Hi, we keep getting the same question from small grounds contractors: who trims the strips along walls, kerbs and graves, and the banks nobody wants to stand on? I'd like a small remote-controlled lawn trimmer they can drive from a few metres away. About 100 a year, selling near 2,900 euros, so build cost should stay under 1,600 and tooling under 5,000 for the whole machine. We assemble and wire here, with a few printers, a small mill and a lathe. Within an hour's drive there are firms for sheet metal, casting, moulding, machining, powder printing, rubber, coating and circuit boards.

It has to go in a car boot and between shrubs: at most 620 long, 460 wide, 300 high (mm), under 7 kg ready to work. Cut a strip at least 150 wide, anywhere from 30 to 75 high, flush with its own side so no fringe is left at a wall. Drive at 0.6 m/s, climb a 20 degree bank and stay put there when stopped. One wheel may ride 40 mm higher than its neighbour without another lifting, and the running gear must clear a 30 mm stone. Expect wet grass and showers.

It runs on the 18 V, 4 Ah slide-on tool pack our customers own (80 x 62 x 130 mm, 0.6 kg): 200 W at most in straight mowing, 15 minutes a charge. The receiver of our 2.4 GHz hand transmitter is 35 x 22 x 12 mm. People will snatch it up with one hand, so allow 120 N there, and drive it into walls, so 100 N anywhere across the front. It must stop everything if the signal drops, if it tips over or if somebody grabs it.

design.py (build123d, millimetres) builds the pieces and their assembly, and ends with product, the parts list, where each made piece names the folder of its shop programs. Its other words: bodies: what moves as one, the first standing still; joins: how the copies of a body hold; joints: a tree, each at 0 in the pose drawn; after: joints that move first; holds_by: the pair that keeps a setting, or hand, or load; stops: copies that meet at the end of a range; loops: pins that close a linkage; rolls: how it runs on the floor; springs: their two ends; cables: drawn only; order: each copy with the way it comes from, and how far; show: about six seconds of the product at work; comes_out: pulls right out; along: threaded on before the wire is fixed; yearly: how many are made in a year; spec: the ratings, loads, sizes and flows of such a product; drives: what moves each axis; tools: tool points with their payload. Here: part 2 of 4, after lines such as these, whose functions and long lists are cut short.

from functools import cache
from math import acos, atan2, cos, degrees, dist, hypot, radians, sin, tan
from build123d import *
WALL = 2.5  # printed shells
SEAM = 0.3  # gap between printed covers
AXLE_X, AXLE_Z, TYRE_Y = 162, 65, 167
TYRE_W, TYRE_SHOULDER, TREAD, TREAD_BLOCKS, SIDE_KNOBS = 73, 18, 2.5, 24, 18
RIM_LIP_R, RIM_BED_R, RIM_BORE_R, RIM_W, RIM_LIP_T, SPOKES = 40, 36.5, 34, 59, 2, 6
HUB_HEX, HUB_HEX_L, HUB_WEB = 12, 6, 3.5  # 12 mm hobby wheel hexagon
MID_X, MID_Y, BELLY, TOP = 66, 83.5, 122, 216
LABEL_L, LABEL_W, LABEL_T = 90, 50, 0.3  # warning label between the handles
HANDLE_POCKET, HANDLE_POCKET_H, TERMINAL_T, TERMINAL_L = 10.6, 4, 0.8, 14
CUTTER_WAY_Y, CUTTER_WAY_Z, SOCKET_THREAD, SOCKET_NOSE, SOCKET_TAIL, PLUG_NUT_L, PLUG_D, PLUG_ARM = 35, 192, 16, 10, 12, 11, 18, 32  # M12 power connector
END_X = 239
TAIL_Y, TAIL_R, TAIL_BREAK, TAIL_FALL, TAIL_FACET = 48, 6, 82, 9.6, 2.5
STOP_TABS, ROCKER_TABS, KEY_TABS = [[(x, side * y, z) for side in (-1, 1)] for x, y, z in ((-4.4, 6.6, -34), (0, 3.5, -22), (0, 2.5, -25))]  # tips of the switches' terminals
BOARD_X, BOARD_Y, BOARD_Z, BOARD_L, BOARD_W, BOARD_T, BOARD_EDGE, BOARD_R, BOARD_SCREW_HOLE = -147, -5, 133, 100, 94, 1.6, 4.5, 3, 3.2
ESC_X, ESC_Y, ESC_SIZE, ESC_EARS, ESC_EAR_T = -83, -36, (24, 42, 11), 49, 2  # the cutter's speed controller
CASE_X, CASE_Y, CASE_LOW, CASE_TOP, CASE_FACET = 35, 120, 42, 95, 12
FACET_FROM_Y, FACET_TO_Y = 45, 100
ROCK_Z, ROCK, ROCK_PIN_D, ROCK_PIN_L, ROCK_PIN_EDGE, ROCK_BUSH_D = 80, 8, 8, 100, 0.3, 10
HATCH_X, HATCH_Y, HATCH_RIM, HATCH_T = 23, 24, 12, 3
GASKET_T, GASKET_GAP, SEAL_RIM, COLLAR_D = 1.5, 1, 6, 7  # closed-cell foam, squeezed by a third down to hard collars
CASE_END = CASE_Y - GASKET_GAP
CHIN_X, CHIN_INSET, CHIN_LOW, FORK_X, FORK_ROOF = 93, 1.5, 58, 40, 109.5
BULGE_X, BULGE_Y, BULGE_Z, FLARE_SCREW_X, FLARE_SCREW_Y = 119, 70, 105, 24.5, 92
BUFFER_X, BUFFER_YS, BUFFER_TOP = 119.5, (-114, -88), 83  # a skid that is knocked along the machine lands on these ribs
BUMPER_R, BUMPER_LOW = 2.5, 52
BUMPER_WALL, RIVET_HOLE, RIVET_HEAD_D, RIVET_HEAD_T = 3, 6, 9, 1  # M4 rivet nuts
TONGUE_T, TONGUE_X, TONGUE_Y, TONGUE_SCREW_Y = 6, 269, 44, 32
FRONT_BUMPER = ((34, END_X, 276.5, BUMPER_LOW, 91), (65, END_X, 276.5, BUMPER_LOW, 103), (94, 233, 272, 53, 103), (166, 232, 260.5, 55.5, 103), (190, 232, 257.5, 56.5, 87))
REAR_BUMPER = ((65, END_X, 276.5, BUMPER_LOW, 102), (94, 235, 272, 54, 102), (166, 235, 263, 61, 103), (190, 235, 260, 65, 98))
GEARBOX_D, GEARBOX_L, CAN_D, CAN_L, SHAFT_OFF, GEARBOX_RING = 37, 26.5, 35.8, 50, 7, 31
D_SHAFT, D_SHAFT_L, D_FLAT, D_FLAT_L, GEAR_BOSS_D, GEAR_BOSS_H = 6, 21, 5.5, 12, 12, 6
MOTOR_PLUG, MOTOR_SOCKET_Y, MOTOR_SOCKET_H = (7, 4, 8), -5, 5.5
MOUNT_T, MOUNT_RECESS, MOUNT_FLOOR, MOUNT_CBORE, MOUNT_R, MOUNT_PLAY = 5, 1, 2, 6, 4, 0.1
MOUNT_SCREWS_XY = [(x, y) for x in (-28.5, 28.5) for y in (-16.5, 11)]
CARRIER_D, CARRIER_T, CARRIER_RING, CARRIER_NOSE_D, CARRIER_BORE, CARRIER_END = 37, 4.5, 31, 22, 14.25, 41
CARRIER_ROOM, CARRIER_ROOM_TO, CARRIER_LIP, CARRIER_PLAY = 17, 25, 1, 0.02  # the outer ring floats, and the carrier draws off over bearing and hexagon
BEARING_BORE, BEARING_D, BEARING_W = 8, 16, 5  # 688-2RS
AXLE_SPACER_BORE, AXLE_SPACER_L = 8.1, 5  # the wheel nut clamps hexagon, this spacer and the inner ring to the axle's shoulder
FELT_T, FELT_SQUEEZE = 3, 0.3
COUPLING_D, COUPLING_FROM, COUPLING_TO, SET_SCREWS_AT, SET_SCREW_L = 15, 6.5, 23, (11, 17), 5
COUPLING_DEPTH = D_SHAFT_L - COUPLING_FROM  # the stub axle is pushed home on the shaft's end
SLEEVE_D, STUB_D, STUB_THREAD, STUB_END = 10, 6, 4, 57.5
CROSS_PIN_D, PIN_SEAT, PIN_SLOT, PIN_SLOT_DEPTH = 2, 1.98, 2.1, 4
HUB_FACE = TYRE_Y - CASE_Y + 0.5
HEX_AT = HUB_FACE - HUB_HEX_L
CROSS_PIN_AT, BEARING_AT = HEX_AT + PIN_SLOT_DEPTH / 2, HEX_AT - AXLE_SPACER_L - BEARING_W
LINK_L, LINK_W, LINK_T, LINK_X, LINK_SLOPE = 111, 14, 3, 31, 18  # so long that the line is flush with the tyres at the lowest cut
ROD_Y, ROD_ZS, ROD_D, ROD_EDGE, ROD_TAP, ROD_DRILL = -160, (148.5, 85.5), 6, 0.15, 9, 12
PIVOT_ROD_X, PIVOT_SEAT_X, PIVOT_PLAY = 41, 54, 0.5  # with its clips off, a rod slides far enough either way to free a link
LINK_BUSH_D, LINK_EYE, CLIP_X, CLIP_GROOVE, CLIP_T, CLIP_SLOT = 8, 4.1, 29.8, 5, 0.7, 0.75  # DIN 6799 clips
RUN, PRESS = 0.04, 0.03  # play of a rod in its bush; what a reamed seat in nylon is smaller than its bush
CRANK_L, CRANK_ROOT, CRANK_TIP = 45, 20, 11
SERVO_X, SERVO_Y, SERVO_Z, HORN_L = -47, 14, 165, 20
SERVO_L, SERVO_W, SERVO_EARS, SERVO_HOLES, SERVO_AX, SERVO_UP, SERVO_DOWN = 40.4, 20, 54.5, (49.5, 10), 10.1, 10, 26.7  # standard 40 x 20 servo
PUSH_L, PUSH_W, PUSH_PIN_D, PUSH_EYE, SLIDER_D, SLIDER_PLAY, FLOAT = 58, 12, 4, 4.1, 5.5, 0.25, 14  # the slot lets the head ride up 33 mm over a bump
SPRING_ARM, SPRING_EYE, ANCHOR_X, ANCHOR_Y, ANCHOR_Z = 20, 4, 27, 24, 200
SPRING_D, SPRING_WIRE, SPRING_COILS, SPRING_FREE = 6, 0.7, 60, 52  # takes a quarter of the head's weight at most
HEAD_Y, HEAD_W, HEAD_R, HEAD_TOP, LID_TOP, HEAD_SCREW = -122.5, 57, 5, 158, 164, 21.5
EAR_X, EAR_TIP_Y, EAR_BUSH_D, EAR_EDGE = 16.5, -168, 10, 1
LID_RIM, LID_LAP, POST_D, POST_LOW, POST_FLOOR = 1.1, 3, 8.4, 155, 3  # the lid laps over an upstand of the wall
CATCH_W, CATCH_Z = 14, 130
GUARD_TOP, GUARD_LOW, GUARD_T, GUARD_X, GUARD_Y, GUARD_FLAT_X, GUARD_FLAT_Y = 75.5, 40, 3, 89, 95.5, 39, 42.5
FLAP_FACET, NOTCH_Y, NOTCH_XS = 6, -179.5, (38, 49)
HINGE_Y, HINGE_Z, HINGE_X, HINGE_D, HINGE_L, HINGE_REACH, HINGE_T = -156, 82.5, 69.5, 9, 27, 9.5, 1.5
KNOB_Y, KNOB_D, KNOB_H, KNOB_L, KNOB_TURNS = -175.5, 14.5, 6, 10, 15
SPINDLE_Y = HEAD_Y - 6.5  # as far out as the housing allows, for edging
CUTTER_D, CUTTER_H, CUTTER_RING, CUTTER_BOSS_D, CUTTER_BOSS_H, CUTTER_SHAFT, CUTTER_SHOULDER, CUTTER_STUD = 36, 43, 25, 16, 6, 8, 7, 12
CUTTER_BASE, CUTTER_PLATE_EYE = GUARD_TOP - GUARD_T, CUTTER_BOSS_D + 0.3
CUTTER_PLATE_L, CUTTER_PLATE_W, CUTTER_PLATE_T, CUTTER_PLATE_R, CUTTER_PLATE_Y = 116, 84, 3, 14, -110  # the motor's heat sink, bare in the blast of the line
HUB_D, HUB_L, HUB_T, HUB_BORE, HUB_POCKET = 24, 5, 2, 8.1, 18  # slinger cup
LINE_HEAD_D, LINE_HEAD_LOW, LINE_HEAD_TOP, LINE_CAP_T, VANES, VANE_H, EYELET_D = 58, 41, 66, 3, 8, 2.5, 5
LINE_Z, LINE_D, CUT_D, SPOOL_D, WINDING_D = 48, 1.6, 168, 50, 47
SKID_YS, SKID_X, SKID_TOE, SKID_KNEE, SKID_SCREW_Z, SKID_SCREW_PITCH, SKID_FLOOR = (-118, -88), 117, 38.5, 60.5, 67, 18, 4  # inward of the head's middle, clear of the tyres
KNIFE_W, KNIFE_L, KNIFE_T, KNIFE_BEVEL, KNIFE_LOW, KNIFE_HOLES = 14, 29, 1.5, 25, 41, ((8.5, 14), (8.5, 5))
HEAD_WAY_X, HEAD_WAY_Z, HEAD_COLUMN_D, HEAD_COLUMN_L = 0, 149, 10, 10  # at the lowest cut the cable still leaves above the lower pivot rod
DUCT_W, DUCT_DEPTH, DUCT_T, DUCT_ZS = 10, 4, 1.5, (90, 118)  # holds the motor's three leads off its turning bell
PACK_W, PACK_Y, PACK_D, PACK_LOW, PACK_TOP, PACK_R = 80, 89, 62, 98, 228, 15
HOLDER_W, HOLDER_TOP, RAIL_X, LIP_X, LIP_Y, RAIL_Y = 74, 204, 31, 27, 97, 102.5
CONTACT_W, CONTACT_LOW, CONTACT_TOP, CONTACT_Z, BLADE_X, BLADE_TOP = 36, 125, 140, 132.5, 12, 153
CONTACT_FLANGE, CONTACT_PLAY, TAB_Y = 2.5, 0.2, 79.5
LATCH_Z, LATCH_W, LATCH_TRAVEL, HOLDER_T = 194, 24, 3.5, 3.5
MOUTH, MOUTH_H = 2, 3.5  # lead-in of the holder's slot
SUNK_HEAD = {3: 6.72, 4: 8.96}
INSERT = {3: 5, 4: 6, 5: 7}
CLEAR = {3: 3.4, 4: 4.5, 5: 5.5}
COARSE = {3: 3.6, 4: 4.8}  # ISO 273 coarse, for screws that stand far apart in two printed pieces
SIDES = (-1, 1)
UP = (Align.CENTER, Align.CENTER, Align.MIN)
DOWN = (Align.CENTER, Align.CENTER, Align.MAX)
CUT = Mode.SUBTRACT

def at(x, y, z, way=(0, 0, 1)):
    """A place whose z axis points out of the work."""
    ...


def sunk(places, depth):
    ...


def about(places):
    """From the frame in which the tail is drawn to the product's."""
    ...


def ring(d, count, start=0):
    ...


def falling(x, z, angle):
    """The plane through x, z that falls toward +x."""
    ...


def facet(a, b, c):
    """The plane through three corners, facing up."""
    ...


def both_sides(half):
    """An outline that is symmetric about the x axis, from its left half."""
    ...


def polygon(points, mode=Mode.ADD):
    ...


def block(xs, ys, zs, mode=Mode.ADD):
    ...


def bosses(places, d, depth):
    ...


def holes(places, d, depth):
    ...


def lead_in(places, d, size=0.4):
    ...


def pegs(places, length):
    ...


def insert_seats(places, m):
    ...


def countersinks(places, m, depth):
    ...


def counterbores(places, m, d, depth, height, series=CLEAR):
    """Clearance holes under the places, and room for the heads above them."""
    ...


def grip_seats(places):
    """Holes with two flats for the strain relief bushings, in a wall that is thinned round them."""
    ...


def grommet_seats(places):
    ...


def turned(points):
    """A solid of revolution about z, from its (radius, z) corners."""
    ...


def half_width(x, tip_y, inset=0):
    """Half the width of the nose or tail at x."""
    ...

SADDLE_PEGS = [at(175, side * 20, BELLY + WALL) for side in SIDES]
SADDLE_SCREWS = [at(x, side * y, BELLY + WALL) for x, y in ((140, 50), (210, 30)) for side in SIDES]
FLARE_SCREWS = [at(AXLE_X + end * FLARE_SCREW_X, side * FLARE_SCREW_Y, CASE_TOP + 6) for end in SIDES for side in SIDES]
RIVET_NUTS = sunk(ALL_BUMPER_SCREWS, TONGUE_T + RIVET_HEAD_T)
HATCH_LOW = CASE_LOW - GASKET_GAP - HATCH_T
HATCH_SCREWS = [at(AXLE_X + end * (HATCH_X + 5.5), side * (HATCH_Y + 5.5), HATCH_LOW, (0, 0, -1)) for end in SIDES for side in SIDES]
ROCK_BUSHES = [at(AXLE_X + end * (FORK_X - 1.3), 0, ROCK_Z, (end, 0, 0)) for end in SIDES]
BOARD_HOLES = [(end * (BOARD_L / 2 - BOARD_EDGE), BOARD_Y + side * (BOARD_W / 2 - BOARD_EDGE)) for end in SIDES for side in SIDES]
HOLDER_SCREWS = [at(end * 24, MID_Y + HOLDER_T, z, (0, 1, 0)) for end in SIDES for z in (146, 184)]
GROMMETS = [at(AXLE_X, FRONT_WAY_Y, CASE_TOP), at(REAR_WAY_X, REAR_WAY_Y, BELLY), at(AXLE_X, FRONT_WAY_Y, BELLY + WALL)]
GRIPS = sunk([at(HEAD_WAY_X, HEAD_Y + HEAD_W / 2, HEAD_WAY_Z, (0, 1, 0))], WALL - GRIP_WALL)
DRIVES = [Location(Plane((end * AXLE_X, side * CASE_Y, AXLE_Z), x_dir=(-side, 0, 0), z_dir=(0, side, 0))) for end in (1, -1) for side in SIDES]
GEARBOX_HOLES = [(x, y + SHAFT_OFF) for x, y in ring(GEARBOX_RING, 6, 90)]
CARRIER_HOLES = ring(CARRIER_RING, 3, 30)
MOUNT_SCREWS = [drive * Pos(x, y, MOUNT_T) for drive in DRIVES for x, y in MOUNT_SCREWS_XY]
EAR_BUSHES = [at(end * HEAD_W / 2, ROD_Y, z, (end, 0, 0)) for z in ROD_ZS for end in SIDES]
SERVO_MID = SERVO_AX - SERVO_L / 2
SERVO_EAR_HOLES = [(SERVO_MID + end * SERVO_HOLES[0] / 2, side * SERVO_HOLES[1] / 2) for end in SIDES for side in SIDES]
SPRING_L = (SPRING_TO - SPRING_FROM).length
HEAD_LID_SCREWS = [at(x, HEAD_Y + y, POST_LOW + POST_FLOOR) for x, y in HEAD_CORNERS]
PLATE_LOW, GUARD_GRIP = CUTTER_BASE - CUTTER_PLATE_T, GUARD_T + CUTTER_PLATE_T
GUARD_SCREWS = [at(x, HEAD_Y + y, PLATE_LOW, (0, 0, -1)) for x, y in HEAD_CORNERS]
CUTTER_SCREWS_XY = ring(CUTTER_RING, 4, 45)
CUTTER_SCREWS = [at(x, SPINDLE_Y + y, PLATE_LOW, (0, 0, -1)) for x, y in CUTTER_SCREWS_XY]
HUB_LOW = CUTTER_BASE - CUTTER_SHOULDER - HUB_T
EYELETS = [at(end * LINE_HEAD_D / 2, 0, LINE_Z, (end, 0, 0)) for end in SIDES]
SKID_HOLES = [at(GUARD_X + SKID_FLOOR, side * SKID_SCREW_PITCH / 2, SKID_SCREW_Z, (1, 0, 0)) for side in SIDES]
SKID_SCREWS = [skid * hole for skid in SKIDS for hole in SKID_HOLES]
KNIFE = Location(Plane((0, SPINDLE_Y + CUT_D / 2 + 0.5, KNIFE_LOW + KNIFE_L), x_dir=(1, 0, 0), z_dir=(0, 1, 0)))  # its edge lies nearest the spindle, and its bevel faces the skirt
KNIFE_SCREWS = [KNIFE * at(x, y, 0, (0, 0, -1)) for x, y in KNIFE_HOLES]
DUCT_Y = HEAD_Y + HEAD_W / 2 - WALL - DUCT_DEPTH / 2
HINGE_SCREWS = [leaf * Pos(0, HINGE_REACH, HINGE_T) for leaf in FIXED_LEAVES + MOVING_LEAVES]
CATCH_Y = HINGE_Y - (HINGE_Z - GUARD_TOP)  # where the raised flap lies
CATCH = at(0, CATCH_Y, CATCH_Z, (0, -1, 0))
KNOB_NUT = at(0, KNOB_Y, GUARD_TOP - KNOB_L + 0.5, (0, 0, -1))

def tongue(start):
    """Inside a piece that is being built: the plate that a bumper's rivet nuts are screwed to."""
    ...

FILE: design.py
def beam(rows, wall):
    """A bumper through its sections, or with a wall the room inside it."""
    *inner, (tip, x0, x1, z0, z1) = rows
    ends = [(tip - wall, x0, x1, z0, z1)] if wall else [(tip - 1.5, x0, x1, z0, z1), (tip, x0 + 1.2, x1 - 1.2, z0 + 1.2, z1 - 1.2)]
    half = [*inner[:-1], (inner[-1][0] - wall / 3, *inner[-1][1:]), *ends]
    with BuildPart() as solid:
        for y, x0, x1, z0, z1 in [(-row[0], *row[1:]) for row in half[::-1]] + half:
            with BuildSketch(Plane.XZ.offset(-y)):
                with Locations(((x0 + x1) / 2, (z0 + z1) / 2)):
                    RectangleRounded(x1 - x0 - 2 * wall, z1 - z0 - 2 * wall, 0.5 if wall else BUMPER_R)
        loft(ruled=True)
    return solid.part


def bumper(rows):
    with BuildPart() as bar:
        add(beam(rows, 0))
        add(beam(rows, BUMPER_WALL), mode=CUT)
        holes(RIVET_NUTS[:4], RIVET_HOLE, 2 * BUMPER_WALL)  # for rivet nuts
    return bar.part


def make_front_bumper():
    return bumper(FRONT_BUMPER)


def make_rear_bumper():
    return bumper(REAR_BUMPER)


# ---------------------------------------------------------------- axles


def axle_section(inward, wall=0):
    """Across the axle, about its axis: the top edges are bevelled so far inward."""
    x, low, top = CASE_X - wall, CASE_LOW - AXLE_Z + wall, CASE_TOP - AXLE_Z - wall
    knee = CASE_TOP - AXLE_Z - CASE_FACET - 0.4 * wall
    return [(x, low), (x, knee), (x - inward + 0.6 * wall * inward / CASE_FACET, top), (inward - x - 0.6 * wall * inward / CASE_FACET, top), (-x, knee), (-x, low)]


def axle_beam(wall):
    with BuildPart() as solid:
        half = [(FACET_FROM_Y, 2), (FACET_TO_Y, CASE_FACET), (CASE_END, CASE_FACET)]
        for y, inward in [(-y, inward) for y, inward in half[::-1]] + half:
            with BuildSketch(Plane.XZ.offset(-y)):
                with Locations((AXLE_X, AXLE_Z)):
                    polygon(axle_section(inward, wall))
        loft(ruled=True)
    return solid.part


def drive_seats():
    """Inside an axle housing that is being built: the bosses for its two motor plates."""
    seats = sunk(MOUNT_SCREWS[:8], MOUNT_T)
    bosses(sunk(seats, GASKET_GAP), 10, 9)
    bosses(seats, COLLAR_D, GASKET_GAP)
    insert_seats(seats, 3)


def make_front_axle():
    with BuildPart() as case:
        add(axle_beam(0))
        add(axle_beam(WALL), mode=CUT)
        drive_seats()
        # Pivot tube, hatch and cable way
        bosses(ROCK_BUSHES[:1], 17, 2 * (ROCK_BUSHES[1].position.X - AXLE_X))
        holes(ROCK_BUSHES[:1], ROCK_BUSH_D - PRESS, 2 * FORK_X)
        lead_in(ROCK_BUSHES, ROCK_BUSH_D - PRESS)
        block((AXLE_X - HATCH_X, AXLE_X + HATCH_X), (-HATCH_Y, HATCH_Y), (CASE_LOW, CASE_LOW + WALL), CUT)
        seats = sunk(HATCH_SCREWS, HATCH_T + GASKET_GAP)
        bosses(seats, 9, 9)
        insert_seats(seats, 3)
        grommet_seats(GROMMETS[:1])
        block((BUFFER_X, AXLE_X - CASE_X + 1), BUFFER_YS, (CASE_LOW, BUFFER_TOP))
    return case.part


def make_axle_lid():
    with BuildPart() as lid:
        with BuildSketch(Plane.XY.offset(HATCH_LOW)):
            with Locations((AXLE_X, 0)):
                RectangleRounded(2 * (HATCH_X + HATCH_RIM), 2 * (HATCH_Y + HATCH_RIM), 6)
        extrude(amount=HATCH_T)
        block((AXLE_X - HATCH_X + 0.5, AXLE_X + HATCH_X - 0.5), (0.5 - HATCH_Y, HATCH_Y - 0.5), (HATCH_LOW, CASE_LOW + 1))
        bosses(HATCH_SCREWS, 6, HATCH_T + GASKET_GAP)
        holes(HATCH_SCREWS, CLEAR[3], HATCH_T + GASKET_GAP)
    return lid.part


def make_lid_gasket():
    with BuildPart() as gasket:
        with BuildSketch():
            RectangleRounded(2 * (HATCH_X + HATCH_RIM), 2 * (HATCH_Y + HATCH_RIM), 6)
            Rectangle(2 * HATCH_X, 2 * HATCH_Y, mode=CUT)
            with Locations(*[(p.position.X - AXLE_X, p.position.Y) for p in HATCH_SCREWS]):
                Circle(3.3, mode=CUT)
        extrude(amount=GASKET_T)
    return gasket.part


def rear_plan(inset=0):
    """The rear axle housing from above, drawn toward +x like the tail."""
    with BuildSketch() as sketch:
        polygon(both_sides([(BULGE_X, BULGE_Y), (AXLE_X - CASE_X, CASE_END), (AXLE_X + CASE_X, CASE_END), (END_X, TAIL_Y - 2)]))
        if inset:
            offset(amount=-inset, kind=Kind.INTERSECTION)
    return sketch.sketch


def make_rear_axle():
    with BuildPart() as case:
        extrude(Pos(0, 0, CASE_LOW) * rear_plan(), CASE_TOP - CASE_LOW)
        block((BUFFER_X, AXLE_X - CASE_X + 1), [-y for y in BUFFER_YS], (CASE_LOW, BUFFER_TOP))
        extrude(Pos(0, 0, CASE_LOW + WALL) * rear_plan(WALL), CASE_TOP - CASE_LOW - 2 * WALL, mode=CUT)
        # Sealing rim, motor openings and bosses
        extrude(Pos(0, 0, CASE_TOP - WALL) * rear_plan(SEAL_RIM), WALL, mode=CUT)
        holes([drive * Pos(0, SHAFT_OFF, 0) for drive in DRIVES[:2]], GEARBOX_D + 1, SEAL_RIM + 2)
        drive_seats()
        seats = sunk(FLARE_SCREWS, 6)
        bosses(seats, 9, CASE_TOP - CASE_LOW - 1)
        insert_seats(seats, 3)
        tongue(END_X - 1)
        block((END_X - 7, END_X - 1), (-TONGUE_Y, TONGUE_Y), (CASE_LOW + 1, BUMPER_LOW + 2))
        with BuildSketch(*[Plane.XZ.offset(y) for y in (-TONGUE_SCREW_Y, 0, TONGUE_SCREW_Y)]):  # ribs behind the tongue
            polygon([(END_X - 1, CASE_LOW + 1), (END_X - 1, CASE_TOP - 10), (END_X - 26, CASE_LOW + 1)])
        extrude(amount=WALL / 2, both=True)
    return case.part


def make_saddle_gasket():
    with BuildPart() as gasket:
        extrude(rear_plan() - rear_plan(SEAL_RIM), GASKET_T)
    return gasket.part


def flare(wall):
    """The faceted saddle between rear axle and tail, or with a wall the room inside it."""
    low, front, back = CASE_TOP + GASKET_GAP, AXLE_X - CASE_X, AXLE_X + CASE_X
    with BuildPart() as solid:
        extrude(Pos(0, 0, low) * rear_plan(SEAL_RIM if wall else 0), BELLY - wall - low)
        for side in SIDES:
            a, b = [(x, side * half_width(x, TAIL_Y), BELLY) for x in (front, back)]
            foot, bulge = (back, side * CASE_END, low + 2.5), (BULGE_X, side * BULGE_Y, BULGE_Z)
            for corners in ((a, b, foot), (b, foot, (END_X, side * (TAIL_Y - 5), BELLY)), (a, bulge, (front, side * CASE_END, low + 4))):
                split(bisect_by=facet(*corners).offset(-wall), keep=Keep.BOTTOM)
        split(bisect_by=facet((front, 0, BELLY), (front, 1, BELLY), (BULGE_X, 0, BULGE_Z)).offset(-wall), keep=Keep.BOTTOM)
    return solid.part


def make_saddle():
    with BuildPart() as saddle:
        add(flare(0))
        add(flare(WALL), mode=CUT)
        with BuildPart():  # bosses
            bosses(sunk(FLARE_SCREWS, -BELLY + CASE_TOP + 6), 11, BELLY - CASE_TOP - GASKET_GAP)
            bosses(sunk(SADDLE_SCREWS, WALL), 11, 11)
            add(flare(0), mode=Mode.INTERSECT)
        bosses(FLARE_SCREWS, 9, 6)
        pegs(SADDLE_PEGS, WALL + 1)
        counterbores(FLARE_SCREWS, 3, 6.5, 6, 20, COARSE)
        insert_seats(sunk(SADDLE_SCREWS, WALL), 4)
        grommet_seats(about(GROMMETS[1:2]))
    return saddle.part


def make_rock_pin():
    return tapped_rod(ROCK_PIN_D - RUN, ROCK_PIN_L, 5, ROCK_PIN_EDGE)


# ---------------------------------------------------------------- wheel drive


def plate_outline():
    with BuildSketch() as sketch:
        polygon(axle_section(CASE_FACET))
        fillet(sketch.vertices(), MOUNT_R)
    return sketch.sketch


def make_plate_gasket():
    with BuildPart() as gasket:
        extrude(plate_outline(), GASKET_T)
        holes([at(0, SHAFT_OFF, GASKET_T)], GEARBOX_D + 1, GASKET_T)
        holes([at(x, y, GASKET_T) for x, y in MOUNT_SCREWS_XY], COLLAR_D + 0.4, GASKET_T)
    return gasket.part


def make_motor_plate():
    with BuildPart() as plate:
        extrude(plate_outline(), MOUNT_T)
        top = lambda points: [at(x, y, MOUNT_T) for x, y in points]
        holes(top([(0, 0)]), CARRIER_D + MOUNT_PLAY, MOUNT_RECESS)
        holes(top([(0, 0)]), GEAR_BOSS_D + MOUNT_PLAY, MOUNT_T)
        holes(top(GEARBOX_HOLES[::2] + MOUNT_SCREWS_XY), CLEAR[3], MOUNT_T)
        holes(top(GEARBOX_HOLES[::2]), MOUNT_CBORE, MOUNT_T - MOUNT_FLOOR)
        holes(top(CARRIER_HOLES), 3, MOUNT_T)
    return plate.part


# Radius and place of each corner of the carrier's bore, from the flange: room for the coupling, lead-in, seat of bearing and felt
CARRIER_PROFILE = [(CARRIER_ROOM / 2, MOUNT_T - MOUNT_RECESS), (CARRIER_ROOM / 2, CARRIER_ROOM_TO), ((BEARING_D + CARRIER_PLAY) / 2, CARRIER_ROOM_TO + 1), ((BEARING_D + CARRIER_PLAY) / 2, CARRIER_END - CARRIER_LIP)]


def make_bearing_carrier():
    base, r, nose, bore = MOUNT_T - MOUNT_RECESS, CARRIER_D / 2, CARRIER_NOSE_D / 2, CARRIER_BORE / 2
    top = base + CARRIER_T
    with BuildPart() as carrier:
        add(turned([(r - 0.3, base), (r, base + 0.3), (r, top), (nose, top), (nose, CARRIER_END - 1), (nose - 1, CARRIER_END), (bore, CARRIER_END), (bore, CARRIER_END - CARRIER_LIP), *CARRIER_PROFILE[::-1]]))
        holes([at(x, y, top) for x, y in CARRIER_HOLES], CLEAR[3], CARRIER_T)
    return carrier.part


def make_axle_spacer():
    return tube(SLEEVE_D, AXLE_SPACER_BORE, AXLE_SPACER_L)


def make_felt_ring():
    with BuildPart() as felt:
        with BuildSketch():
            Circle(BEARING_D / 2 + FELT_SQUEEZE)
            Circle(SLEEVE_D / 2 - FELT_SQUEEZE, mode=CUT)
        extrude(amount=FELT_T)
    return felt.part


# Radius and place of each corner, from the thread's tip to the coupling
STUB_PROFILE = [(STUB_THREAD / 2 - 0.5, STUB_END), (STUB_THREAD / 2, STUB_END - 0.5), (STUB_THREAD / 2, HUB_FACE - 0.5), (STUB_D / 2 - 0.32, HUB_FACE - 0.5), (STUB_D / 2 - 0.02, HUB_FACE - 0.8),
                (STUB_D / 2 - 0.02, HEX_AT - 1), (BEARING_BORE / 2 - 0.3, HEX_AT - 1), (BEARING_BORE / 2, HEX_AT - 1.3), (BEARING_BORE / 2, BEARING_AT), (SLEEVE_D / 2, BEARING_AT),
                (SLEEVE_D / 2, COUPLING_TO), (COUPLING_D / 2, COUPLING_TO), (COUPLING_D / 2, COUPLING_FROM)]


def make_stub_axle():  # runs in the gearbox's bush and in one ball bearing by the wheel
    with BuildPart() as axle:
        add(turned([(0, STUB_END), *STUB_PROFILE, (0, COUPLING_FROM)]))
        mouth = [at(0, 0, COUPLING_FROM, (0, 0, -1))]
        holes(mouth, D_SHAFT + 0.02, COUPLING_DEPTH)
        lead_in(mouth, D_SHAFT + 0.02, 0.3)
        holes([at(0, COUPLING_D / 2, z, (0, 1, 0)) for z in SET_SCREWS_AT], 4, COUPLING_D / 2)
        holes([at(0, STUB_D, CROSS_PIN_AT, (0, 1, 0))], PIN_SEAT, 2 * STUB_D)
    return axle.part


# ---------------------------------------------------------------- lift


def link_outline(arm=0, root=0, tip=0):
    """A lift link, with an arm at its inner pivot if one is given."""
    with BuildSketch() as sketch:
        with Locations((LINK_L / 2, 0)):
            SlotCenterToCenter(LINK_L, LINK_W)
        if arm:
            Circle(root / 2)
            polygon([(-root / 2, 0), (root / 2, 0), (tip / 2, arm), (-tip / 2, arm)])
            with Locations((0, arm)):
                Circle(tip / 2)
            fillet([v for v in sketch.vertices() if 0 < v.X < LINK_W and abs(v.Y * arm / abs(arm) - LINK_W / 2) < 0.01], 2)
    return sketch.sketch


def link(face, eyes):
    with BuildPart() as plate:
        extrude(face, LINK_T)
        for x, y, d in [(0, 0, LINK_BUSH_D), (LINK_L, 0, LINK_EYE), *eyes]:
            holes([at(x, y, LINK_T)], d, LINK_T)
    return plate.part


def make_lower_link():
    return link(link_outline(), [])


def make_crank_link():
    return link(link_outline(CRANK_L, CRANK_ROOT, CRANK_TIP), [(0, CRANK_L, 3)])


def make_spring_link():
    return link(link_outline(-SPRING_ARM, LINK_W + 1, 2 * SPRING_EYE), [(0, -SPRING_ARM, 3)])


def make_push_link():
    with BuildPart() as plate:
        with BuildSketch():
            with Locations(((PUSH_L + FLOAT) / 2, 0)):
                SlotCenterToCenter(PUSH_L + FLOAT, PUSH_W)
            with Locations((PUSH_L + FLOAT / 2, 0)):
                SlotOverall(FLOAT + SLIDER_D + 0.05, SLIDER_D + SLIDER_PLAY, mode=CUT)
        extrude(amount=LINK_T)
        holes([at(0, 0, LINK_T)], PUSH_EYE, LINK_T)
    return plate.part


def tapped_rod(d, length, m, edge):
    r, z = d / 2, length / 2
    with BuildPart() as rod:
        add(turned([(0, -z), (r - edge, -z), (r, edge - z), (r, z - edge), (r - edge, z), (0, z)]))
        ends = [at(0, 0, end * z, (0, 0, end)) for end in SIDES]
        holes(ends, m, ROD_TAP)
        holes(ends, {4: 3.3, 5: 4.2}[m], ROD_DRILL)
    return rod.part


def make_head_rod():  # the links are clamped to its end faces, so their edges are only broken
    return tapped_rod(ROD_D - RUN, 2 * LINK_X, 4, ROD_EDGE)


def make_pivot_rod():
    r, groove = (ROD_D - RUN) / 2, CLIP_GROOVE / 2
    half = [(0, PIVOT_ROD_X), (r - 0.5, PIVOT_ROD_X), (r, PIVOT_ROD_X - 0.5), (r, CLIP_X), (groove, CLIP_X), (groove, CLIP_X - CLIP_SLOT), (r, CLIP_X - CLIP_SLOT)]
    return turned([*half, *[(r, -z) for r, z in half[::-1]]])


def make_balance_spring():
    return tube(SPRING_D, SPRING_D - 2 * SPRING_WIRE, SPRING_L)


# ---------------------------------------------------------------- head


def head_square(inset=0):
    with BuildSketch() as sketch:
        with Locations((0, HEAD_Y)):
            RectangleRounded(HEAD_W - 2 * inset, HEAD_W - 2 * inset, max(HEAD_R - inset, 2.5))
    return sketch.sketch

def make_motor_housing():
    face, back = HEAD_Y - HEAD_W / 2, HEAD_Y - HEAD_W / 2 + HEAD_R + 1
    upper = [(back, HEAD_TOP), (face - 0.4, HEAD_TOP), (face - 0.4, 160.5), (EAR_TIP_Y + 4.5, 160.5), (EAR_TIP_Y, 156), (EAR_TIP_Y, 146.5), (face, 121.5), (back, 121.5)]
    lower = [(back, 113), (face, 113), (EAR_TIP_Y + 0.5, 90), (EAR_TIP_Y + 0.5, 80.5), (EAR_TIP_Y + 5, GUARD_TOP + 1), (face, GUARD_TOP + 1), (back, GUARD_TOP + 1)]
    with BuildPart() as housing:
        with BuildSketch(Plane.YZ.offset(EAR_X), Plane.YZ.offset(-HEAD_W / 2)) as ears:
            polygon(upper)
            polygon(lower)
            fillet([v for v in ears.vertices() if v.X < face - HEAD_R], 3.5)
        extrude(amount=HEAD_W / 2 - EAR_X)
        chamfer([edge for face_ in housing.faces().filter_by(Plane.YZ) for edge in face_.edges() if edge.bounding_box().min.Y < face - 1], EAR_EDGE)
        extrude(Pos(0, 0, GUARD_TOP) * head_square(), HEAD_TOP - GUARD_TOP)
        extrude(Pos(0, 0, HEAD_TOP) * head_square(LID_RIM + SEAM), LID_LAP)
        with BuildSketch(Plane.YZ):  # the raised flap is pinned to this boss
            polygon([(face + 1, CATCH_Z - 15), (CATCH_Y, CATCH_Z - 5), (CATCH_Y, CATCH_Z + 6), (CATCH_Y + 3, CATCH_Z + 13), (face + 1, CATCH_Z + 13)])
        extrude(amount=CATCH_W / 2, both=True)
        extrude(Pos(0, 0, GUARD_TOP) * head_square(WALL), HEAD_TOP + LID_LAP - GUARD_TOP, mode=CUT)
        holes(EAR_BUSHES, EAR_BUSH_D - PRESS, HEAD_W / 2 - EAR_X)
        lead_in(EAR_BUSHES, EAR_BUSH_D - PRESS)
        insert_seats([CATCH], 4)
        # Corner bosses and cable way
        seats = sunk(HEAD_LID_SCREWS, POST_FLOOR) + sunk(GUARD_SCREWS, GUARD_GRIP)
        bosses(seats, HEAD_COLUMN_D, HEAD_COLUMN_L)
        insert_seats(seats, 3)
        grip_seats(GRIPS)
        with BuildSketch(Plane.XY.offset(DUCT_ZS[0])):
            with Locations((HEAD_WAY_X, DUCT_Y)):
                RectangleRounded(DUCT_W + 2 * DUCT_T, DUCT_DEPTH + 2 * DUCT_T, DUCT_T)
                Rectangle(DUCT_W, DUCT_DEPTH, mode=CUT)
        extrude(amount=DUCT_ZS[1] - DUCT_ZS[0])
    return housing.part


def make_housing_lid():
    with BuildPart() as lid:
        extrude(Pos(0, 0, HEAD_TOP + SEAM) * head_square(), LID_TOP - HEAD_TOP - SEAM)
        fillet(lid.edges().group_by(Axis.Z)[-1], 1.2)
        extrude(Pos(0, 0, HEAD_TOP) * head_square(LID_RIM), LID_LAP + SEAM, mode=CUT)
        tall = LID_TOP - POST_LOW - POST_FLOOR
        bosses(sunk(HEAD_LID_SCREWS, 1 - tall), POST_D, tall + POST_FLOOR - 1)
        counterbores(HEAD_LID_SCREWS, 3, 6, POST_FLOOR, tall)
    return lid.part


def cutter_plate_outline(more=0):
    with BuildSketch() as sketch:
        with Locations((0, CUTTER_PLATE_Y)):
            RectangleRounded(CUTTER_PLATE_L + 2 * more, CUTTER_PLATE_W + 2 * more, CUTTER_PLATE_R + more)
    return sketch.sketch


def make_cutter_plate():
    with BuildPart() as plate:
        extrude(cutter_plate_outline(), CUTTER_PLATE_T)
        holes([at(0, SPINDLE_Y, CUTTER_PLATE_T)], CUTTER_PLATE_EYE, CUTTER_PLATE_T)
        countersinks([Pos(0, 0, -PLATE_LOW) * place for place in GUARD_SCREWS + CUTTER_SCREWS], 3, CUTTER_PLATE_T)
    return plate.part


@cache
def deck():
    """Guard and flap as one octagonal pan, open below."""
    def solid(wall):
        with BuildPart() as pan:
            with BuildSketch(Plane.XY.offset(GUARD_LOW)) as sketch:
                with Locations((0, HEAD_Y)):
                    polygon(both_sides([(GUARD_X, GUARD_FLAT_Y), (GUARD_FLAT_X, GUARD_Y), (-GUARD_FLAT_X, GUARD_Y), (-GUARD_X, GUARD_FLAT_Y)]))
                if wall:
                    offset(amount=-wall, kind=Kind.INTERSECTION)
                fillet([v for v in sketch.vertices() if v.Y > HEAD_Y], 25 - wall)
                fillet([v for v in sketch.vertices() if v.Y < HEAD_Y], 4 - wall)
            extrude(amount=GUARD_TOP - GUARD_LOW - wall)
            split(bisect_by=Plane((0, HEAD_Y - GUARD_Y, GUARD_TOP - FLAP_FACET), z_dir=(0, -1, 1)).offset(-wall), keep=Keep.BOTTOM)
        return pan.part

    return solid(0) - solid(GUARD_T)


def flap_cut(gap):
    """All that lies outside the hinge line, but for the guard's tongue."""
    edge = [(-GUARD_X - 1, HINGE_Y), (-NOTCH_XS[1], HINGE_Y), (-NOTCH_XS[0], NOTCH_Y), (NOTCH_XS[0], NOTCH_Y), (NOTCH_XS[1], HINGE_Y), (GUARD_X + 1, HINGE_Y)]
    with BuildPart() as room:
        with BuildSketch():
            polygon([(x, y - (gap if y == NOTCH_Y or abs(x) < GUARD_X else 0)) for x, y in edge] + [(GUARD_X + 1, HEAD_Y - GUARD_Y - 1), (-GUARD_X - 1, HEAD_Y - GUARD_Y - 1)])
        extrude(amount=GUARD_TOP + 1)
    return room.part


def make_guard():
    under = GUARD_TOP - GUARD_T
    with BuildPart() as guard:
        add(deck())
        add(flap_cut(0), mode=CUT)
        # Frame round the cutter plate, pilot for the housing, opening for the motor and bosses
        extrude(Pos(0, 0, under) * (cutter_plate_outline(GUARD_T) - cutter_plate_outline(SEAM)), -CUTTER_PLATE_T)
        pilot = HEAD_SCREW * 2**0.5 - HEAD_COLUMN_D / 2 - 0.15
        with Locations((0, HEAD_Y, GUARD_TOP)):
            add(turned([(0, 0), (pilot, 0), (pilot, 1.4), (pilot - 0.6, 2), (0, 2)]))
        holes([at(0, HEAD_Y, GUARD_TOP + 2)], 2 * pilot - 4, GUARD_T + 2)
        holes([at(0, SPINDLE_Y, GUARD_TOP + 2)], CUTTER_D + 3, GUARD_T + 2)
        holes(GUARD_SCREWS, CLEAR[3], GUARD_GRIP)
        seats = sunk(SKID_SCREWS, SKID_FLOOR)
        bosses(sunk(seats, 1), 12, 8.5)
        insert_seats(seats, 3)
        bosses([KNOB_NUT], KNOB_D, under - KNOB_NUT.position.Z)  # the shut flap lies between this boss and the thumb screw's head
        holes([KNOB_NUT], CLEAR[4], KNOB_L)
        holes([KNOB_NUT], 5, INSERT[4])
        seats = sunk(HINGE_SCREWS[:2], HINGE_T)
        bosses(seats, 9, 9)
        insert_seats(seats, 3)
        block((KNIFE_T / tan(radians(KNIFE_BEVEL)), KNIFE_W + 1), (KNIFE.position.Y + KNIFE_T, HEAD_Y + GUARD_Y - 1), (KNIFE_LOW + 10, under + 1))
        insert_seats(sunk(KNIFE_SCREWS, KNIFE_T), 3)
    return guard.part


def make_flap():
    with BuildPart() as flap:
        add(deck())
        add(flap_cut(0.5), mode=Mode.INTERSECT)
        holes([at(0, HINGE_Y - (CATCH_Z - HINGE_Z), GUARD_TOP)], CLEAR[4] + 0.5, GUARD_T)
        seats = sunk(HINGE_SCREWS[2:], HINGE_T)
        bosses(seats, 9, 9)
        insert_seats(seats, 3)
    return flap.part


def make_skid():  # lifts the head over what passes under the axles; its toe hooks under the skirt
    low, top = GUARD_LOW, GUARD_TOP - 1
    with BuildPart() as skid:
        with BuildSketch(Plane.XZ):
            polygon([(GUARD_X - GUARD_T, low), (GUARD_X - GUARD_T, low - 0.8), (GUARD_X - 1, SKID_TOE), (GUARD_X, SKID_TOE), (SKID_X, SKID_KNEE), (SKID_X, top - 1), (SKID_X - 1, top), (GUARD_X, top), (GUARD_X, low)])
        extrude(amount=(SKID_YS[1] - SKID_YS[0]) / 2, both=True)
        counterbores(SKID_HOLES, 3, 6.5, SKID_FLOOR, SKID_X - GUARD_X)
    return skid.part


def make_cutter_hub():  # its rim runs round the motor's boss and keeps grass from the bearing
    r = HUB_D / 2
    return turned([(HUB_BORE / 2, 0), (r, 0), (r, HUB_L - 0.3), (r - 0.3, HUB_L), (HUB_POCKET / 2, HUB_L), (HUB_POCKET / 2, HUB_T), (HUB_BORE / 2, HUB_T)])


def make_line_knife():  # its edge meets a line that turns clockwise, seen from above
    with BuildPart() as knife:
        Box(KNIFE_W, KNIFE_L, KNIFE_T, align=Align.MIN)
        split(bisect_by=falling(0, 0, -KNIFE_BEVEL), keep=Keep.BOTTOM)
        holes([at(x, y, KNIFE_T) for x, y in KNIFE_HOLES], CLEAR[3], KNIFE_T)
    return knife.part


# ---------------------------------------------------------------- battery holder and board


def make_battery_holder():
    face = PACK_Y - 0.5
    with BuildPart() as holder:
        with BuildSketch(Plane.XZ.offset(-RAIL_Y)):
            with Locations((0, (BELLY + HOLDER_TOP) / 2)):
                RectangleRounded(HOLDER_W, HOLDER_TOP - BELLY, 2)
        extrude(amount=RAIL_Y - MID_Y)
        block((-RAIL_X, RAIL_X), (face, LIP_Y), (CONTACT_TOP, HOLDER_TOP), CUT)
        block((-LIP_X, LIP_X), (face, RAIL_Y), (CONTACT_TOP, HOLDER_TOP), CUT)
        for x, y in ((RAIL_X, LIP_Y), (LIP_X, RAIL_Y)):  # the slot's mouth is flared all round
            for more, z in ((0, HOLDER_TOP - MOUTH_H), (MOUTH, HOLDER_TOP)):
                with BuildSketch(Plane.XY.offset(z)):
                    with Locations((0, (face + y) / 2)):
                        Rectangle(2 * (x + more), y - face + 2 * more)
            loft(mode=CUT)
        # The contact block comes in from behind, and the panel shuts its flange in
        x, zs = CONTACT_W / 2 + CONTACT_PLAY, (CONTACT_LOW - CONTACT_PLAY, CONTACT_TOP + CONTACT_PLAY)
        block((-x, x), (MID_Y, RAIL_Y), zs, CUT)
        block((-x - CONTACT_FLANGE, x + CONTACT_FLANGE), (MID_Y, MID_Y + CONTACT_FLANGE + CONTACT_PLAY), zs, CUT)
        for side in SIDES:
            block((side * BLADE_X - 1, side * BLADE_X + 1), (MID_Y, face), (CONTACT_TOP, BLADE_TOP + 0.5), CUT)
        block((-LATCH_W / 2 - 1, LATCH_W / 2 + 1), (face - 3, face), (LATCH_Z - 1, LATCH_Z + 5.3), CUT)
        holes(sunk(HOLDER_SCREWS, -HOLDER_W), SUNK_HEAD[4] + 0.5, HOLDER_W)  # a driver passes the rails here
        countersinks(HOLDER_SCREWS, 4, HOLDER_T)
    return holder.part


def make_main_board():
    with BuildPart() as board:
        with BuildSketch():
            with Locations((0, BOARD_Y)):
                RectangleRounded(BOARD_L, BOARD_W, BOARD_R)
            with Locations(*BOARD_HOLES):
                Circle(BOARD_SCREW_HOLE / 2, mode=CUT)
        extrude(amount=BOARD_T)
    return board.part


# ---------------------------------------------------------------- bought units


def make_tyre():  # without its foam insert
    r, half, bead = AXLE_Z, TYRE_W / 2, RIM_W / 2 - RIM_LIP_T

    def casing(inset):
        with BuildPart() as solid:
            with BuildSketch(Plane.XZ):
                with Locations((r - TYRE_SHOULDER - 1, 0)):
                    RectangleRounded(2 * (TYRE_SHOULDER + 1 - inset), TYRE_W - 2 * inset, TYRE_SHOULDER - inset)
                polygon(both_sides([(0, half), (RIM_LIP_R + 7, half), (RIM_LIP_R + 0.1, RIM_W / 2), (RIM_LIP_R + 0.1, bead), (RIM_BED_R, bead)]), CUT)
            revolve(axis=Axis.Z)
        return solid.part

    def shoulder(angle, side, depth):
        return Pos(r - TYRE_SHOULDER, 0, side * (half - TYRE_SHOULDER)) * Rot(0, 90 - side * angle, 0) * Pos(0, 0, TYRE_SHOULDER - depth)

    with BuildPart() as pitch:  # one pitch of the tread
        with BuildSketch(Plane.YZ.offset(r - 4)):
            for z, way in ((-9.6, 1), (-3.4, 1), (3.4, -1), (9.6, -1)):
                with Locations((way * 1.5, z)):
                    polygon([(way * u, v) for u, v in ((-7, -1), (0, -2.8), (7, -1.8), (7, 2.6), (0, 1.6), (-7, 3))])
        extrude(amount=4)
        Cylinder(r, TYRE_W, mode=Mode.INTERSECT)
        for side in SIDES:
            with BuildSketch(Rot(0, 0, side * 2) * shoulder(5, side, 0.7)):
                polygon([(-5.5, -7), (-5.5, -2), (-3.5, 0), (-5.5, 2), (-5.5, 7), (5.5, 6), (5.5, -6)])
                RegularPolygon(2.4, 5, mode=CUT)
            extrude(amount=-4.5)
            with Locations(Rot(0, 0, side * 8) * shoulder(41, side, 0.4)):
                Box(6.5, 9.5, 4, align=DOWN)
    with BuildPart() as knob:  # on the sidewall
        with BuildSketch(shoulder(75, 1, 0.9)):
            RegularPolygon(6, 6, rotation=30)
            RegularPolygon(2.4, 5, mode=CUT)
        extrude(amount=-5)
    blocks = [Rot(0, 0, 360 * k / TREAD_BLOCKS) * solid for k in range(TREAD_BLOCKS) for solid in pitch.solids()]
    knobs = [Rot(flip, 0, 360 * (k + 0.5) / SIDE_KNOBS) * knob.solid() for k in range(SIDE_KNOBS) for flip in (0, 180)]
    with BuildPart() as tyre:
        add(casing(TREAD))
        add(turned(both_sides([(RIM_BED_R - 1, bead - 4), (RIM_LIP_R + 8, bead + 2), (r - 9, bead - 2), (r - 6, bead - 12)])), mode=CUT)
        add(blocks + knobs, clean=False)
    return tyre.part


def make_rim():
    half, seat = RIM_W / 2, HUB_FACE + CASE_Y - TYRE_Y
    face, bead = seat + HUB_WEB, half - RIM_LIP_T
    with BuildPart() as spokes:
        with BuildSketch(Plane.XY.offset(-half)):
            with PolarLocations(0, SPOKES):
                polygon(both_sides([(0, 8), (14, 7), (RIM_BORE_R + 1, 4.5)]))
        extrude(amount=RIM_W)
        add(turned([(0, seat - HUB_HEX_L + 0.5), (13, seat - HUB_HEX_L + 0.5), (RIM_BORE_R + 1, half - 13), (RIM_BORE_R + 1, half - 4), (RIM_BORE_R - 3, half - 5), (14, face + 5), (8, face), (0, face)]), mode=Mode.INTERSECT)
    with BuildPart() as rim:
        add(turned([(RIM_BORE_R, -half), (RIM_LIP_R, -half), (RIM_LIP_R, -bead), (RIM_BED_R, -bead), (RIM_BED_R, bead), (RIM_LIP_R, bead), (RIM_LIP_R, half - 0.6), (RIM_LIP_R - 0.6, half),
                    (RIM_BORE_R + 1, half), (RIM_BORE_R - 2.5, half - 2.5), (RIM_BORE_R - 2.5, half - 5), (RIM_BORE_R, half - 8)]))
        add(spokes.part)
        with PolarLocations(0, SPOKES):  # a flute along each spoke
            with Locations(Pos(24, 0, face + 15.2) * Rot(0, -42.5, 0)):
                Box(17, 2.2, 3.6, mode=CUT)
        with PolarLocations(RIM_BORE_R + 1, SPOKES, 180 / SPOKES):  # pockets in the lip
            with Locations((0, 0, half)):
                Box(3.6, 12, 3, mode=CUT)
        lugs = ring(20, SPOKES, 180 / SPOKES)
        holes([at(x, y, half) for x, y in lugs], 6, half - face)
        bosses([at(x, y, face + 2) for x, y in lugs], 3, 2)
        with BuildSketch(Plane.XY.offset(seat)):
            RegularPolygon(HUB_HEX / 2 + 0.05, 6, major_radius=False)
        extrude(amount=-HUB_HEX_L, mode=CUT)
        holes([at(0, 0, face)], STUB_THREAD + 0.2, HUB_WEB)
    return rim.part


def make_wheel_hex():
    with BuildPart() as hexagon:
        with BuildSketch(Plane.XY.offset(HUB_FACE)):
            RegularPolygon(HUB_HEX / 2, 6, major_radius=False)
            Circle(STUB_D / 2, mode=CUT)
        extrude(amount=-HUB_HEX_L)
        block((-PIN_SLOT / 2, PIN_SLOT / 2), (-HUB_HEX, HUB_HEX), (HEX_AT, HEX_AT + PIN_SLOT_DEPTH), CUT)
    return hexagon.part


def make_gear_motor():
    back = -GEARBOX_L - CAN_L
    with BuildPart() as motor:
        bosses([at(0, SHAFT_OFF, -GEARBOX_L)], CAN_D, CAN_L)
        fillet(motor.edges().group_by(Axis.Z)[0], 2)
        bosses([at(0, SHAFT_OFF, 0)], GEARBOX_D, GEARBOX_L)
        bosses([at(0, SHAFT_OFF, back)], 13, 4)
        bosses([at(0, 0, GEAR_BOSS_H)], GEAR_BOSS_D, GEAR_BOSS_H)
        holes([at(0, 0, GEAR_BOSS_H)], D_SHAFT + 0.06, 2 * GEAR_BOSS_H)
        holes([at(x, y, 0) for x, y in GEARBOX_HOLES], 3, 3.5)
        with Locations((0, MOTOR_SOCKET_Y, back)):
            Box(MOTOR_PLUG[0] + 2, MOTOR_PLUG[1] + 2, MOTOR_SOCKET_H, align=DOWN)
        add(motor_plug(PRESS), mode=CUT)
    return motor.part


def motor_plug(less):
    """The motor's plug, or a little narrower the socket that grips it."""
    width, depth, length = MOTOR_PLUG
    with BuildPart() as plug:
        with BuildSketch(Plane.XY.offset(-GEARBOX_L - CAN_L - 0.5)):
            with Locations((0, MOTOR_SOCKET_Y)):
                Rectangle(width - less, depth)
                with Locations((0, -depth / 2)):
                    Rectangle(2, 1)  # key
        extrude(amount=-length)
    return plug.part


def make_gear_motor_shaft():
    with BuildPart() as shaft:
        bosses([at(0, 0, D_SHAFT_L)], D_SHAFT, D_SHAFT_L + GEAR_BOSS_H - 0.1)
        chamfer(shaft.edges().group_by(Axis.Z)[-1], 0.5)
        block((-D_SHAFT, D_SHAFT), (D_FLAT - D_SHAFT / 2, D_SHAFT), (D_SHAFT_L - D_FLAT_L, D_SHAFT_L), CUT)
    return shaft.part


def make_motor_plug():
    return motor_plug(0)


def make_cutter_stator():
    r, bore, boss = CUTTER_D / 2, CUTTER_SHAFT / 2 + 0.05, CUTTER_BOSS_D / 2
    with BuildPart() as stator:
        add(turned([(bore, -CUTTER_BOSS_H), (boss - 0.5, -CUTTER_BOSS_H), (boss, 0.5 - CUTTER_BOSS_H), (boss, 0), (r, 0), (r, 7), (8, 7), (8, 11), (r - 3.5, 11), (r - 3.5, CUTTER_H - 7), (bore, CUTTER_H - 7)]))
        holes([at(x, y, 0, (0, 0, -1)) for x, y in CUTTER_SCREWS_XY], 3, 6)
    return stator.part


def make_cutter_bell():
    r, shaft, tip, roof = CUTTER_D / 2, CUTTER_SHAFT / 2, -CUTTER_SHOULDER - CUTTER_STUD, CUTTER_H - 4
    with BuildPart() as bell:
        add(turned([(0, tip), (shaft - 0.8, tip), (shaft, tip + 0.8), (shaft, -CUTTER_SHOULDER), (6, -CUTTER_SHOULDER), (6, -CUTTER_BOSS_H - 0.1), (shaft, -CUTTER_BOSS_H - 0.1), (shaft, roof - 2.9), (6, roof - 2.9),
                    (6, roof), (r - 3, roof), (r - 3, 8), (r, 8), (r, CUTTER_H - 2), (r - 2, CUTTER_H), (0, CUTTER_H)]))
        holes([at(x, y, CUTTER_H) for x, y in ring(21, 6)], 6, 4)
    return bell.part


def make_line_head():  # the drum; the pawl that lets out line at each start is not drawn
    r, low, boss = LINE_HEAD_D / 2, LINE_HEAD_LOW + LINE_CAP_T, HUB_D / 2 + 0.5
    with BuildPart() as drum:
        add(turned([(0, low), (7, low), (7, HUB_LOW - 3), (r - 2, HUB_LOW - 3), (r - 2, low), (r, low), (r, LINE_HEAD_TOP), (boss, LINE_HEAD_TOP), (boss, HUB_LOW), (0, HUB_LOW)]))
        holes([at(0, 0, HUB_LOW)], CUTTER_SHAFT, CUTTER_STUD + 1)
        with PolarLocations((r + boss) / 2, VANES):  # these blow across the cutter plate
            with Locations((0, 0, LINE_HEAD_TOP)):
                Box(r - boss - 2, 1.5, VANE_H, align=UP)
        holes(EYELETS, EYELET_D, 3)
        for side in SIDES:  # windows for the cap's tabs
            block((-6, 6), (side * (r - 4), side * r), (low + 4, low + 10), CUT)
    return drum.part


def make_line_cap():  # comes off when its two tabs are pinched
    r, top = LINE_HEAD_D / 2, LINE_HEAD_LOW + LINE_CAP_T
    with BuildPart() as cap:
        add(turned([(0, LINE_HEAD_LOW), (r - 8, LINE_HEAD_LOW), (r, top - 1), (r, top), (0, top)]))
        with BuildSketch(Plane.YZ):
            for side in SIDES:
                polygon([(side * u, top + v) for u, v in ((r - 3.8, 0), (r - 2.6, 0), (r - 2.6, 4), (r - 0.6, 4), (r - 0.6, 7), (r - 2.6, 9.5), (r - 3.8, 9.5))])
        extrude(amount=5, both=True)
    return cap.part


def make_line_spool():  # wound with its line
    r, wound, low, top = SPOOL_D / 2, WINDING_D / 2, LINE_HEAD_LOW + LINE_CAP_T, HUB_LOW - 3.2
    return turned([(7.1, low), (r, low), (r, low + 1.5), (wound, low + 1.5), (wound, top - 1.5), (r, top - 1.5), (r, top), (7.1, top)])


def make_line_eyelet():
    r, bore = EYELET_D / 2, LINE_D / 2 + 0.2
    return turned([(bore, -2.5), (r, -2.5), (r, 0), (r + 1, 0), (r + 1, 1), (r - 0.3, 1), (bore, -0.5)])


def make_servo_case():
    with BuildPart() as case:
        with Locations((SERVO_MID, 0, (SERVO_UP - SERVO_DOWN) / 2)):
            Box(SERVO_L, SERVO_W, SERVO_UP + SERVO_DOWN)
        fillet(case.edges().filter_by(Axis.Z), 1)
        with BuildSketch():
            with Locations((SERVO_MID, 0)):
                RectangleRounded(SERVO_EARS, SERVO_W, 1.6)
            with Locations(*SERVO_EAR_HOLES):
                Circle(2.2, mode=CUT)
        extrude(amount=2.5)
        bosses([at(0, 0, SERVO_UP + 1.6)], 13, 1.6)
        holes([at(0, 0, SERVO_UP + 1.6)], 6, 6)
    return case.part


def make_servo_horn():  # with the output spline that it is screwed to
    top = -LINK_X - SERVO_X
    with BuildPart() as horn:
        with BuildSketch(Plane.XY.offset(top)):
            with Locations((HORN_L / 2, 0)):
                SlotCenterToCenter(HORN_L, 8)
            Circle(6)
        extrude(amount=-4)
        bosses([at(0, 0, top + 1.5)], 5.9, top + 1.5 - SERVO_UP + 4.3)
        holes([at(HORN_L, 0, top)], 3, 4)
    return horn.part


def make_hinge_leaf():  # one half of a small friction hinge, about the point under its axis
    height, width = HINGE_Z - GUARD_TOP, HINGE_L / 2
    with BuildPart() as leaf:
        with Locations(Pos(0, 0, height) * Rot(0, 90, 0)):
            Cylinder(HINGE_D / 2, width)
        chamfer(leaf.edges().filter_by(GeomType.CIRCLE), 0.4)
        block((1 - width / 2, width / 2 - 1), (HINGE_D / 2 - 2, HINGE_D / 2 - 0.2), (0, height))
        with BuildSketch():
            with Locations((0, HINGE_REACH)):
                Circle(width / 2 - 1)
            polygon([(1 - width / 2, HINGE_D / 2 - 2), (width / 2 - 1, HINGE_D / 2 - 2), (width / 2 - 1, HINGE_REACH), (1 - width / 2, HINGE_REACH)])
        extrude(amount=HINGE_T)
        holes([at(0, HINGE_REACH, HINGE_T)], CLEAR[3], HINGE_T)
        holes([at(end * width / 2, 0, height, (end, 0, 0)) for end in SIDES], 4.5, 1.5)
    return leaf.part


def make_thumb_screw():
    with BuildPart() as screw:
        Cylinder(KNOB_D / 2, KNOB_H, align=UP)
        chamfer(screw.edges().filter_by(GeomType.CIRCLE), 0.6)
        holes([at(x, y, KNOB_H) for x, y in ring(9.5, 6)], 2.8, 2)
        holes([at(0, 0, KNOB_H)], 4, 1)
        bosses([at(0, 0, 0)], 4, KNOB_L)
    return screw.part


def latch_shape(gap, travel):
    """The battery's sprung latch, or with a gap the room that it slides in."""
    with BuildPart() as latch:
        with BuildSketch(Plane.YZ):
            polygon([(PACK_Y - 3, LATCH_Z + 5 + gap), (PACK_Y - 3, LATCH_Z + 3), (PACK_Y, LATCH_Z - gap), (PACK_Y + 30 + travel, LATCH_Z - gap), (PACK_Y + 30 + travel, LATCH_Z + 14), (PACK_Y + 24, LATCH_Z + 14), (PACK_Y + 24, LATCH_Z + 5 + gap)])
        extrude(amount=LATCH_W / 2 + gap, both=True)
    return latch.part


def make_battery():
    back, cells = PACK_Y + PACK_D, RAIL_Y + 0.5
    with BuildPart() as pack:
        with BuildSketch(Plane.XZ.offset(-back)):
            with Locations((0, (PACK_LOW + PACK_TOP) / 2)):
                RectangleRounded(PACK_W, PACK_TOP - PACK_LOW, PACK_R)
        extrude(amount=PACK_D)
        with BuildSketch(Plane.YZ):
            polygon([(PACK_Y, HOLDER_TOP), (cells, HOLDER_TOP), (cells, PACK_LOW), (back - 4, PACK_LOW), (back, PACK_LOW + 4), (back, 182), (back - 5, 189), (PACK_Y + 22, 207), (PACK_Y + 11, PACK_TOP), (PACK_Y, PACK_TOP)])
        extrude(amount=PACK_W, both=True, mode=Mode.INTERSECT)
        block((0.3 - RAIL_X, RAIL_X - 0.3), (PACK_Y, LIP_Y - 0.3), (CONTACT_TOP + 0.5, HOLDER_TOP))
        block((0.3 - LIP_X, LIP_X - 0.3), (PACK_Y, cells), (CONTACT_TOP + 0.5, HOLDER_TOP))
        for side in SIDES:  # contact slots
            block((side * BLADE_X - 0.7, side * BLADE_X + 0.7), (PACK_Y + 1.5, PACK_Y + 10.5), (CONTACT_TOP, BLADE_TOP), CUT)
        add(latch_shape(0.1, LATCH_TRAVEL), mode=CUT)
    return pack.part


def make_battery_latch():
    return latch_shape(0, 0)


def make_contact_blade():
    with BuildPart() as blade:
        block((-0.5, 0.5), (PACK_Y + 2, PACK_Y + 10), (CONTACT_Z - 2.4, BLADE_TOP))
        block((-0.5, 0.5), (TAB_Y, PACK_Y + 2), (CONTACT_Z - 2.4, CONTACT_Z + 2.4))
    return blade.part


def make_contact_block():
    with BuildPart() as contacts:
        block((-CONTACT_W / 2, CONTACT_W / 2), (MID_Y, RAIL_Y - 1), (CONTACT_LOW, CONTACT_TOP))
        block((-CONTACT_W / 2 - CONTACT_FLANGE, CONTACT_W / 2 + CONTACT_FLANGE), (MID_Y, MID_Y + CONTACT_FLANGE), (CONTACT_LOW, CONTACT_TOP))
        with Locations((-BLADE_X, 0), (BLADE_X, 0)):
            add(make_contact_blade(), mode=CUT)
    return contacts.part


def module(length, width, height):
    with BuildPart() as box:
        Box(length, width, height, align=UP)
        fillet(box.edges().filter_by(Axis.Z), 2)
        chamfer(box.edges().group_by(Axis.Z)[-1], 0.8)
    return box.part


def make_speed_controller():
    width, length, height = ESC_SIZE
    with BuildPart() as case:
        add(module(*ESC_SIZE))
        with Locations((0, 0, height)):
            with GridLocations(4, 1, 5, 1):  # fins
                Box(2, length - 16, 3, align=DOWN, mode=CUT)
        with BuildSketch():
            SlotCenterToCenter(ESC_EARS, 7, rotation=90)
            with GridLocations(1, ESC_EARS, 1, 2):
                Circle(1.6, mode=CUT)
        extrude(amount=ESC_EAR_T)
    return case.part


def make_cutter_socket():
    with BuildPart() as socket:
        add(turned([(0, -SOCKET_TAIL), (SOCKET_THREAD / 2, -SOCKET_TAIL), (SOCKET_THREAD / 2, 0), (10, 0), (10, 3), (7.5, 3), (7.5, SOCKET_NOSE), (0, SOCKET_NOSE)]))
        holes([at(0, 0, SOCKET_NOSE)], 12, SOCKET_NOSE - 2)
    return socket.part


def make_cutter_plug():  # its coupling nut is drawn in one with it
    r, neck = PLUG_D / 2, SOCKET_NOSE + PLUG_NUT_L
    with BuildPart() as plug:
        add(turned([(0, 3), (5.5, 3), (6, 3.5), (6, SOCKET_NOSE), (r - 1, SOCKET_NOSE), (r - 1, neck), (r, neck), (r, neck + 2 * r + 2), (r - 2, neck + 2 * r + 4), (0, neck + 2 * r + 4)]))
        bosses([at(PLUG_ARM, 0, neck + r + 1, (1, 0, 0))], PLUG_D - 3, PLUG_ARM)
    return plug.part


def make_terminal():
    with BuildPart() as terminal:
        with BuildSketch():
            Circle(4.5)
            with Locations((TERMINAL_L / 2, 0)):
                Rectangle(TERMINAL_L, 3)
            Circle(2.65, mode=CUT)
        extrude(amount=-TERMINAL_T)
        bosses([at(TERMINAL_L, 0, -1.7, (1, 0, 0))], 3.2, 6)
    return terminal.part


def make_warning_label():
    with BuildPart() as label:
        with BuildSketch():
            RectangleRounded(LABEL_L, LABEL_W, 3)
        extrude(amount=LABEL_T)
    return label.part


def make_stop_body():
    with BuildPart() as body:
        add(turned([(0, -9.5), (8, -9.5), (8, 0), (10, 0), (10, 4), (9, 5), (6.7, 5), (6.7, 0.2), (0, 0.2)]))
    return body.part


def make_stop_head():
    with BuildPart() as head:
        bosses([at(0, 0, 27)], 30, 14)
        fillet(head.edges().group_by(Axis.Z)[-1], 7)
        bosses([at(0, 0, 14)], 13.2, 9.8)
    return head.part


def make_stop_contacts():
    with BuildPart() as contacts:
        block((-10, 10), (-10, 10), (-15.5, -9.5))
        block((-8.6, 8.6), (-8.9, 8.9), (-28, -15.5))
        with Locations(*STOP_TABS):
            Box(2.8, 0.5, 6, align=UP)
    return contacts.part


def make_rocker_body():
    with BuildPart() as body:
        add(turned([(0, -14), (9.85, -14), (9.85, 0), (11.5, 0), (11.5, 1.2), (10.7, 2), (0, 2)]))
        with BuildSketch(Plane.XZ):  # sprung wings
            for side in SIDES:
                polygon([(side * 9, -WALL), (side * 10.7, -WALL), (side * 9.6, -13), (side * 9, -13)])
        extrude(amount=2.5, both=True)
        Sphere(8.5, mode=CUT)
        with Locations(*ROCKER_TABS):
            Box(4.8, 0.8, 8, align=UP)
    return body.part


def make_rocker():
    with BuildPart() as rocker:
        Sphere(8.3)
        block((-9, 9), (-9, 9), (-9, -4), CUT)
        split(bisect_by=Plane((0, 0, 3), z_dir=(0, -0.18, 1)), keep=Keep.BOTTOM)
    return rocker.part
